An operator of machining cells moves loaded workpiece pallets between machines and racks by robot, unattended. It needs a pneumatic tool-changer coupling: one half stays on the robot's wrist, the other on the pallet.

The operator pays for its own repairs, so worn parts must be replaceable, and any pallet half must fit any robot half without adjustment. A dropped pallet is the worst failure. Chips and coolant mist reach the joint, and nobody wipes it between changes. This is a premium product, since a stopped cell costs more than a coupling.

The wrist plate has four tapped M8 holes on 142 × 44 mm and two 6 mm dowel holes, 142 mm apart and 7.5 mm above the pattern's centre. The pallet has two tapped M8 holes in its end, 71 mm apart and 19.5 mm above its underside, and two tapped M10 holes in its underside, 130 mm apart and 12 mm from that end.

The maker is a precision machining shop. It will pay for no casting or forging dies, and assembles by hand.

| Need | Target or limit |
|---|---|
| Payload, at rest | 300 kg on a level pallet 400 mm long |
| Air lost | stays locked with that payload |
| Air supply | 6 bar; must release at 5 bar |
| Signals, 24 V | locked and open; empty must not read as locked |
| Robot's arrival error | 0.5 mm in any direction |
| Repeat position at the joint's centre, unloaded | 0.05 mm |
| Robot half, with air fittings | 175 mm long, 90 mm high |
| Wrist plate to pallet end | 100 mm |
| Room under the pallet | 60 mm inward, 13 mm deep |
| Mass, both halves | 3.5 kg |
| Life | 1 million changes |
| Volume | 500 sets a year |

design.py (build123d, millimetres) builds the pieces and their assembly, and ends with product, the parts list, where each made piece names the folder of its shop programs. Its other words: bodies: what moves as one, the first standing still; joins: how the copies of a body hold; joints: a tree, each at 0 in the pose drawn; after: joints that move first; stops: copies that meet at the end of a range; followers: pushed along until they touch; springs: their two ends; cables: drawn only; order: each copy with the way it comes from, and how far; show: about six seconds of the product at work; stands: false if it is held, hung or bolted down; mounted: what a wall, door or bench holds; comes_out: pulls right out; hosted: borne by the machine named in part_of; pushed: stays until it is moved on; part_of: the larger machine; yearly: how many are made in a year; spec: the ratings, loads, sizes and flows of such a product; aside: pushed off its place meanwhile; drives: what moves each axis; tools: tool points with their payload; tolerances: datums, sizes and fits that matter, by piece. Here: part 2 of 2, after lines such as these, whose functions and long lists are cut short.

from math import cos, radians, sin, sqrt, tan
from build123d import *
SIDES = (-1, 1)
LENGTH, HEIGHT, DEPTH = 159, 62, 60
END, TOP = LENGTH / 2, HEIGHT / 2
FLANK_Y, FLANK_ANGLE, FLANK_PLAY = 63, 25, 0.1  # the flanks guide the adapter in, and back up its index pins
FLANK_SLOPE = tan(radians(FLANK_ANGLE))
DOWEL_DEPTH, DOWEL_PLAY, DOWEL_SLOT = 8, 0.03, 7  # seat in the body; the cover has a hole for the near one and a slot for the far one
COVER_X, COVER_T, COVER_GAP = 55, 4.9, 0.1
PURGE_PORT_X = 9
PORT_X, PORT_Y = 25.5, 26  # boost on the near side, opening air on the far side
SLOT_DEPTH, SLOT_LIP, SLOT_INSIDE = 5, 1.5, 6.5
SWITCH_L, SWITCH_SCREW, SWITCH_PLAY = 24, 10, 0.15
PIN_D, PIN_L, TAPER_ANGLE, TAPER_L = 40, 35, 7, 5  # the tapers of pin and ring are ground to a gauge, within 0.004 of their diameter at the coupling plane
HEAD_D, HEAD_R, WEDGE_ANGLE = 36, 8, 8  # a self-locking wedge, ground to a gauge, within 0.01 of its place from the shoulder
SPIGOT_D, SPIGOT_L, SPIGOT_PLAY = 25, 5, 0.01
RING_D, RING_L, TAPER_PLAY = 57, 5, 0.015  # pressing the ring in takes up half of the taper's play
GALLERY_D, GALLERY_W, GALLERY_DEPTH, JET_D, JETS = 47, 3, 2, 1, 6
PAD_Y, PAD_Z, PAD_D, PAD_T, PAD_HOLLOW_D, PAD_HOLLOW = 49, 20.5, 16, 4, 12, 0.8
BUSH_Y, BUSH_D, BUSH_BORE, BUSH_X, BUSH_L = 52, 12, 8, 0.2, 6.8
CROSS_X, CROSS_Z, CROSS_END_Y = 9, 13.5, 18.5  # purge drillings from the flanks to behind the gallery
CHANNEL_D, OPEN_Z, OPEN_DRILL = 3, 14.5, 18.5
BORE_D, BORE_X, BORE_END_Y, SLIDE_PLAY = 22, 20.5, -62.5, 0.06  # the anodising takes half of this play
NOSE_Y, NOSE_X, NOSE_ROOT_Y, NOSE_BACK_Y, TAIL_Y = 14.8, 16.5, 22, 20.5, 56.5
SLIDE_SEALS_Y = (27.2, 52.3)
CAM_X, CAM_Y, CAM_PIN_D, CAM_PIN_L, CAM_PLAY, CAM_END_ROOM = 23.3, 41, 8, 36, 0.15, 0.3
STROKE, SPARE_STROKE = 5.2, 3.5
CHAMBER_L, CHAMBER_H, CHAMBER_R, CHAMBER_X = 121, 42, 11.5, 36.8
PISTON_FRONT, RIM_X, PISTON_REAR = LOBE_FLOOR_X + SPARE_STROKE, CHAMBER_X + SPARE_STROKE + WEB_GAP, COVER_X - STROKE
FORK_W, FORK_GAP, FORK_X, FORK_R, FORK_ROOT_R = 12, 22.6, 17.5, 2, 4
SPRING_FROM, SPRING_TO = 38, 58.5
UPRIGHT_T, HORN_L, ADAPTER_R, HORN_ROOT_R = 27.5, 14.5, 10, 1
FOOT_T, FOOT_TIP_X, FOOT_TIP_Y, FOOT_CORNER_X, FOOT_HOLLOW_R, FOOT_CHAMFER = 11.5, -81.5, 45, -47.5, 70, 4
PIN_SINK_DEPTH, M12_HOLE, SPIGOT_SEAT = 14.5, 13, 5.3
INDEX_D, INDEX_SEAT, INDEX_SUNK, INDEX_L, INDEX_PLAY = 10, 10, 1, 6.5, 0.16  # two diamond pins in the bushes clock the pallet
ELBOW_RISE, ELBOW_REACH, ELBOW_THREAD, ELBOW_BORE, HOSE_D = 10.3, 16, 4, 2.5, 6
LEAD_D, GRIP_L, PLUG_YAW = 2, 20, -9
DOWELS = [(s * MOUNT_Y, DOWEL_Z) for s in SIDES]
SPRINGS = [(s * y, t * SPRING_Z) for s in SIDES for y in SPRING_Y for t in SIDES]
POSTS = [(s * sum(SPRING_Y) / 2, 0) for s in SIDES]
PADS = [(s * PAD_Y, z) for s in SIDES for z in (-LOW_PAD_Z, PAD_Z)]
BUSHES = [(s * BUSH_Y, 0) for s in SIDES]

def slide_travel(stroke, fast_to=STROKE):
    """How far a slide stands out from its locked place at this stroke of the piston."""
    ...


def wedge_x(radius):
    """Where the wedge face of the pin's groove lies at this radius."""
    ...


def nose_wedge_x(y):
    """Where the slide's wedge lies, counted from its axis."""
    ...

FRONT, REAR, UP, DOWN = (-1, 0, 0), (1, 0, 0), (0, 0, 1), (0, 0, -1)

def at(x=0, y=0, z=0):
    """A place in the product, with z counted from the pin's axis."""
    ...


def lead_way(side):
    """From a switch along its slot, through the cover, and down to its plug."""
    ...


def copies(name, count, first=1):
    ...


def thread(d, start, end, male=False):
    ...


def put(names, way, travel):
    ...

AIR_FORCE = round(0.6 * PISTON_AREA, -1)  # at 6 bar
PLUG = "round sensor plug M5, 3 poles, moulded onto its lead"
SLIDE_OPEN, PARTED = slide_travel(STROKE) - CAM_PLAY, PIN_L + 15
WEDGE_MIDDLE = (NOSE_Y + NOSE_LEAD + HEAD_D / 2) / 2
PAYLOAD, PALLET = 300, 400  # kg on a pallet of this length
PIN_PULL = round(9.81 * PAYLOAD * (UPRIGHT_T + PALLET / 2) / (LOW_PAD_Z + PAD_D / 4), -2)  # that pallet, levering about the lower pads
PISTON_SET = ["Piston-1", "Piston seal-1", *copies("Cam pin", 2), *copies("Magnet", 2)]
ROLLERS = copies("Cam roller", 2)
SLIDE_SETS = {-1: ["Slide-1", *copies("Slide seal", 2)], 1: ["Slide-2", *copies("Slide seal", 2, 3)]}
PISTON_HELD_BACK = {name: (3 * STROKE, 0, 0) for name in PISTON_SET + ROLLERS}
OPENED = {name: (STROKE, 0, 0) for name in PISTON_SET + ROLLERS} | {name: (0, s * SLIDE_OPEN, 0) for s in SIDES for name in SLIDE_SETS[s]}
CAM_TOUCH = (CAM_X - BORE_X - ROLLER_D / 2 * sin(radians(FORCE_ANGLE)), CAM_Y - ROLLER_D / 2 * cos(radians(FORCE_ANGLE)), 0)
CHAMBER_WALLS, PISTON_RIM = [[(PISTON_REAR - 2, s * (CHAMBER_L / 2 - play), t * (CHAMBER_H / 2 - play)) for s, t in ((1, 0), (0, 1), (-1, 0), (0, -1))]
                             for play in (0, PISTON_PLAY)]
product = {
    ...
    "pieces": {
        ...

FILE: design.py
        "Cover screw": {"bought": "ISO10642 M3x12", "finish": "blackened steel"},  # class 10.9, with medium thread lock
        "Mounting screw": {"bought": "ISO4762 M8x30", "finish": "#55565a steel", "hosted": True},  # class 12.9
        "Tie screw": {"bought": "ISO4762 M8x40", "finish": "zinc steel", "hosted": True},  # class 10.9; its host is the pallet, not the robot
        "Foot screw": {"bought": "ISO7380 M10x16", "finish": "zinc steel", "hosted": True},  # goes into the pallet too
        "Pin screw": {"bought": "ISO4762 M12x30", "finish": "steel"},  # class 12.9, tightened to 100 N m
        "Port plug": {"bought": "ISO4026 M5x5", "finish": "stainless steel"},
        "Channel plug": {"bought": "ISO4026 M6x6", "finish": "stainless steel"},
        "Switch screw": {"bought": "ISO4026 M3x5", "finish": "stainless steel"},
        "Elbow": {"bought": "push-in swivel elbow M5 for 6 mm air tube, with sealing ring, 16 bar", "material": "brass", "finish": "nickel", "grams": 11,
                  "threads": [thread(5, (0, 0, 0), (0, 0, -ELBOW_THREAD), male=True)]},
        "Switch": {"bought": "magnetic cylinder position sensor for a T-slot, programmable (teach-in switching window), 24 V PNP, three-wire lead",
                   "material": "PA6-GF30", "finish": "black plastic", "grams": 3,
                   "threads": [thread(3, (-SWITCH_SCREW, 0, SWITCH_PLAY), (-SWITCH_SCREW, 0, SLOT_DEPTH - 4 * SWITCH_PLAY))]},
        "Plug grip": {"bought": PLUG, "material": "TPU", "finish": "black plastic", "grams": 1},
        "Plug nut": {"bought": PLUG, "material": "brass", "finish": "nickel", "grams": 2},
    },
    "bodies": {
        "module": ["Body-1"],
        "piston": PISTON_SET,
        "near roller": ROLLERS[:1],
        "far roller": ROLLERS[1:],
        "near slide": SLIDE_SETS[-1],
        "far slide": SLIDE_SETS[1],
        "adapter": ["Adapter-1", "Clamping pin-1", *copies("Index pin", 2), "Washer-1", "Pin screw-1", *copies("Tie screw", 2), *copies("Foot screw", 2)],
    },
    "joins": [
        *[[name, "Body-1", "press"] for name in ["Taper ring-1", "Bore cap-1", *copies("Dowel bush", 2), *copies("Dowel", 2)]],
        *[[name, "Body-1", "glue"] for name in copies("Pad", 4)],  # retaining compound, cured on a surface plate, level with the ring
        *[[name, "Adapter-1", "press"] for name in copies("Index pin", 2)],
        *[[name, "Cover-1", "press"] for name in copies("Guide post", 2)],  # retaining compound seals these seats as well
        *[[name, "Piston-1", "press"] for name in copies("Cam pin", 2)],
        *[[name, "Piston-1", "glue"] for name in copies("Magnet", 2)],
        *[[name, "Body-1", "glue"] for name in copies("Channel plug", 4) + copies("Port plug", 4)],  # thread sealant
    ],
    "joints": [
        # Piston and slides go below 0 only while no pin is in the socket, or as far as the parts give.
        {"name": "piston", "type": "slide", "on": "module", "moves": "piston", "at": at(RIM_X), "axis": REAR, "range": [-SPARE_STROKE, STROKE],
         "after": {"coupling": PARTED}},
        *[{"name": name, "type": "hinge", "on": "piston", "moves": name, "at": at(CAM_X, s * CAM_Y), "axis": UP} for name, s in (("near roller", -1), ("far roller", 1))],
        *[{"name": name, "type": "slide", "on": "module", "moves": name, "at": at(BORE_X, s * CAM_Y), "axis": (0, s, 0),
           "range": [slide_travel(-SPARE_STROKE), slide_travel(STROKE)]} for name, s in (("near slide", -1), ("far slide", 1))],
        {"name": "coupling", "type": "slide", "on": "module", "moves": "adapter", "at": at(), "axis": FRONT, "range": [0, PARTED],
         "comes_out": True, "after": {"piston": STROKE, "near slide": SLIDE_OPEN, "far slide": SLIDE_OPEN}},
    ],
    "stops": [{"joint": "piston", "at": STROKE, "between": ["Piston-1", "Cover-1"]},
              {"joint": "piston", "at": -SPARE_STROKE, "between": ["Piston-1", "Body-1"]},
              {"joint": "coupling", "at": 0, "between": ["Adapter-1", "Taper ring-1"]}],
    "followers": [{"joint": "near slide", "between": ["Slide-1", "Cam roller-1"], "pushed": True},
                  {"joint": "far slide", "between": ["Slide-2", "Cam roller-2"], "pushed": True}],
    "springs": [{"copy": name, "from": ["piston", at(SPRING_FROM, y, z)], "to": ["module", at(SPRING_TO, y, z)]} for name, (y, z) in zip(copies("Spring", 8), SPRINGS)],
    "drives": [{"joint": "piston", "by": ["Body-1", "Piston-1"], "rated": AIR_FORCE, "peak": AIR_FORCE, "speed": 50}],
    "tools": [{"on": "Adapter-1", "at": at(-UPRIGHT_T, 0, FOOT_T - TOP), "payload_kg": PAYLOAD}],
    # Air, 6 bar from the robot's valves: the far elbow opens, the near one boosts; the middle one purges at 2 bar.
    # 24 V DC, 20 mA, from the robot's controller, through the two plugs. Each three-wire lead (24 V, 0 V, signal) ends at one switch:
    # the near one reports locked and the far one open, each to a digital input. Each is clamped in its slot and taught its window:
    # locked from -3.2 to 1.2, within the cam's force section and short of an empty module's stop; open from 4.9.
    # Back pressure in the purge line shows that the pallet is seated.
    # Valves and stop circuit are the controller's. Loss of air leaves the wedges locked and the springs' pull of 4.2 kN; boost raises it to about 18 kN.
    "cables": [{"d": LEAD_D, "finish": "#a9a9ad plastic", "through": lead_way(s)} for s in SIDES],
    "order": [
        {"put": ["Body-1"]},
        put(copies("Channel plug", 2), (0, -1, 0), 25),
        put(copies("Channel plug", 2, 3), (0, 1, 0), 25),
        put(copies("Port plug", 2), UP, 15),
        put(copies("Port plug", 2, 3), DOWN, 15),
        put(["Taper ring-1", *copies("Pad", 4), *copies("Dowel bush", 2)], FRONT, 20),
        put(copies("Dowel", 2), REAR, 20),
        {"group": "piston", "steps": [{"put": ["Piston-1"]}, put(ROLLERS, FRONT, 15), put(copies("Cam pin", 2), UP, 45), put(copies("Magnet", 2), UP, 10),
                                      put(["Piston seal-1"], REAR, 15)]},
        # The piston is held back while the slides go in, and a flat gauge in the socket sets their noses square.
        # They stand wide open as it comes home, and its rollers draw them to their place
        put(["@piston"], REAR, 50),
        {"group": "near slide", "steps": [{"put": ["Slide-1"]}, put(["Slide seal-1"], (0, 1, 0), 20), put(["Slide seal-2"], (0, -1, 0), 15)]},
        {**put(["@near slide"], (0, 1, 0), 140), "aside": PISTON_HELD_BACK},
        {"group": "far slide", "steps": [{"put": ["Slide-2"]}, put(["Slide seal-3"], (0, -1, 0), 20), put(["Slide seal-4"], (0, 1, 0), 15)]},
        {**put(["@far slide"], (0, 1, 0), 70), "aside": PISTON_HELD_BACK},
        put(["Bore cap-1"], (0, 1, 0), 25),
        put([*copies("Spring", 8), "Cover seal-1"], REAR, 30),
        {"group": "cover", "steps": [{"put": ["Cover-1"]}, put(copies("Guide post", 2), FRONT, 15), put(copies("Post seal", 2), FRONT, 15)]},
        put(["@cover"], REAR, 35),  # a fixture holds it down on the springs until its screws are tight
        put(copies("Cover screw", 10), REAR, 20),
        put(copies("Elbow", 3), UP, 15),
        put(copies("Switch", 2), REAR, 45),
        put(copies("Switch screw", 2), UP, 10),
        put([*copies("Plug grip", 2), *copies("Plug nut", 2)], REAR, 20),  # these come on the switches' leads
        put(copies("Mounting screw", 4), FRONT, 75),
        {"group": "adapter", "steps": [{"put": ["Adapter-1"]}, put([*copies("Index pin", 2), "Clamping pin-1"], REAR, 25), put(["Washer-1"], FRONT, 20),
                                       put(["Pin screw-1"], FRONT, 50), put(copies("Tie screw", 2), REAR, 55), put(copies("Foot screw", 2), DOWN, 25)]},
        {**put(["@adapter"], FRONT, 50), "aside": OPENED},
    ],
    "show": [{"move": {"piston": STROKE}, "seconds": 2, "steady": True}, {"move": {"coupling": PARTED}, "seconds": 1.2},
             {"move": {"coupling": 0}, "seconds": 1.2}, {"move": {"piston": 0}, "seconds": 2, "steady": True}],
    "tolerances": {
        "Body": {"general": "ISO 2768-fH", "datums": [(RING_L, 0, -GALLERY_D / 2), (RING_L / 2, 0, 0), (BUSH_L / 2, BUSH_Y, 0)],
                 "features": [{"at": (RING_L / 2, 0, 0), "size": "H6"}]
                 + [{"at": (BORE_X, s * SLIDE_SEALS_Y[0], 0), "size": "H7", "position": 0.03} for s in SIDES]
                 + [{"at": (BUSH_L / 2, y, z), "size": "H6", "position": 0.02} for y, z in BUSHES]
                 + [{"at": (COVER_X - DOWEL_DEPTH / 2, y, z), "position": 0.05} for y, z in DOWELS]
                 + [{"at": (HORN_L, s * (FLANK_Y + HORN_L * FLANK_SLOPE), OPEN_Z), "place": 0.02} for s in SIDES]
                 + [{"at": (PAD_T, y, z), "place": 0.02} for y, z in PADS]
                 + [{"at": wall, "place": 0.02, "ra": 0.8} for wall in CHAMBER_WALLS]},
        "Cover": {"general": "ISO 2768-fH", "datums": [(0, 0, 0), (COVER_T / 2, *DOWELS[0])],
                  "features": [{"at": (COVER_T / 2, y, z), "position": 0.03} for y, z in POSTS]},
        "Piston": {"general": "ISO 2768-fH", "datums": [(PISTON_REAR, 0, 0), (RIM_X, *POSTS[0]), (RIM_X, *POSTS[1])],
                   "features": [{"at": (CAM_X, s * CAM_Y, (CAM_PIN_L + FORK_GAP) / 4), "position": 0.05} for s in SIDES]
                   + [{"at": side, "place": 0.02} for side in PISTON_RIM]},
        "Slide": {"general": "ISO 2768-fH", "datums": [(0, NOSE_ROOT_Y + 2, BORE_D / 2 - SLIDE_PLAY / 2)],
                  "features": [{"at": (nose_wedge_x(WEDGE_MIDDLE), WEDGE_MIDDLE, 0), "place": 0.01, "ra": 0.4}, {"at": CAM_TOUCH, "place": 0.02, "ra": 0.4}]},
        "Taper ring": {"general": "ISO 2768-fH", "datums": [(RING_D / 2 - 2, 0, RING_L)], "features": [{"at": (RING_D / 2 - 2, 0, 0), "place": 0.005}]},
        "Pad": {"general": "ISO 2768-fH", "datums": [(PAD_D / 2 - 1, 0, PAD_T)], "features": [{"at": (PAD_D / 4, 0, 0), "place": 0.005}]},
        "Clamping pin": {"general": "ISO 2768-fH", "datums": [(PIN_D / 2 - 2, 0, 0), ((SPIGOT_D - SPIGOT_PLAY) / 2, 0, -SPIGOT_L / 2)],
                         "features": [{"at": ((SPIGOT_D - SPIGOT_PLAY) / 2, 0, -SPIGOT_L / 2), "size": "h5"}]},
        "Adapter": {"general": "ISO 2768-mK", "datums": [(0, 0, PAD_Z), (-SPIGOT_SEAT / 2, 0, 0), (-INDEX_SEAT / 2, BUSH_Y, 0)],
                    "features": [{"at": (-SPIGOT_SEAT / 2, 0, 0), "size": "H6"}]
                    + [{"at": (-INDEX_SEAT / 2, y, z), "size": "H6", "position": 0.02} for y, z in BUSHES]
                    + [{"at": (HORN_L / 2, s * (FLANK_Y + FLANK_PLAY + HORN_L / 2 * FLANK_SLOPE), 0), "place": 0.02} for s in SIDES]},
    },
    "stands": False,
    "mounted": ["Body-1", *copies("Mounting screw", 4)],
    "part_of": "pallet-handling robot",
    "spec": {
        "grams": 3200,
        "volts": 24, "size": [None, LENGTH, None], "mates": [["Body-1", "M5"]],
        "work": [{"drive": "piston", "by": "fluid", "out": name, "travel": HEAD_D / 2 - NOSE_Y, "rated": AIR_FORCE} for name in ("near slide", "far slide")],
        "loads": [{"in": "Body-1", "bar": 6}, {"on": "Clamping pin-1", "newtons": PIN_PULL, "way": REAR, "at": at(wedge_x(WEDGE_MIDDLE))},
                  {"on": "Adapter-1", "newtons": 9.81 * PAYLOAD, "way": DOWN, "at": at(-UPRIGHT_T - PALLET / 2)}],
        "flows": [{"of": "air", "bar": 6, "in": at(PORT_X + ELBOW_REACH - 1, PORT_Y, TOP + ELBOW_RISE), "out": at((CHAMBER_X + RIM_X) / 2), "bore": 2},
                  {"of": "air", "bar": 6, "in": at(PORT_X + ELBOW_REACH - 1, -PORT_Y, TOP + ELBOW_RISE), "out": at(PISTON_REAR + 1), "bore": 2},
                  {"of": "air", "bar": 2, "in": at(PURGE_PORT_X + ELBOW_REACH - 1, 0, TOP + ELBOW_RISE), "out": at(CROSS_X, PAD_Y, -CROSS_Z)}],
    },
}
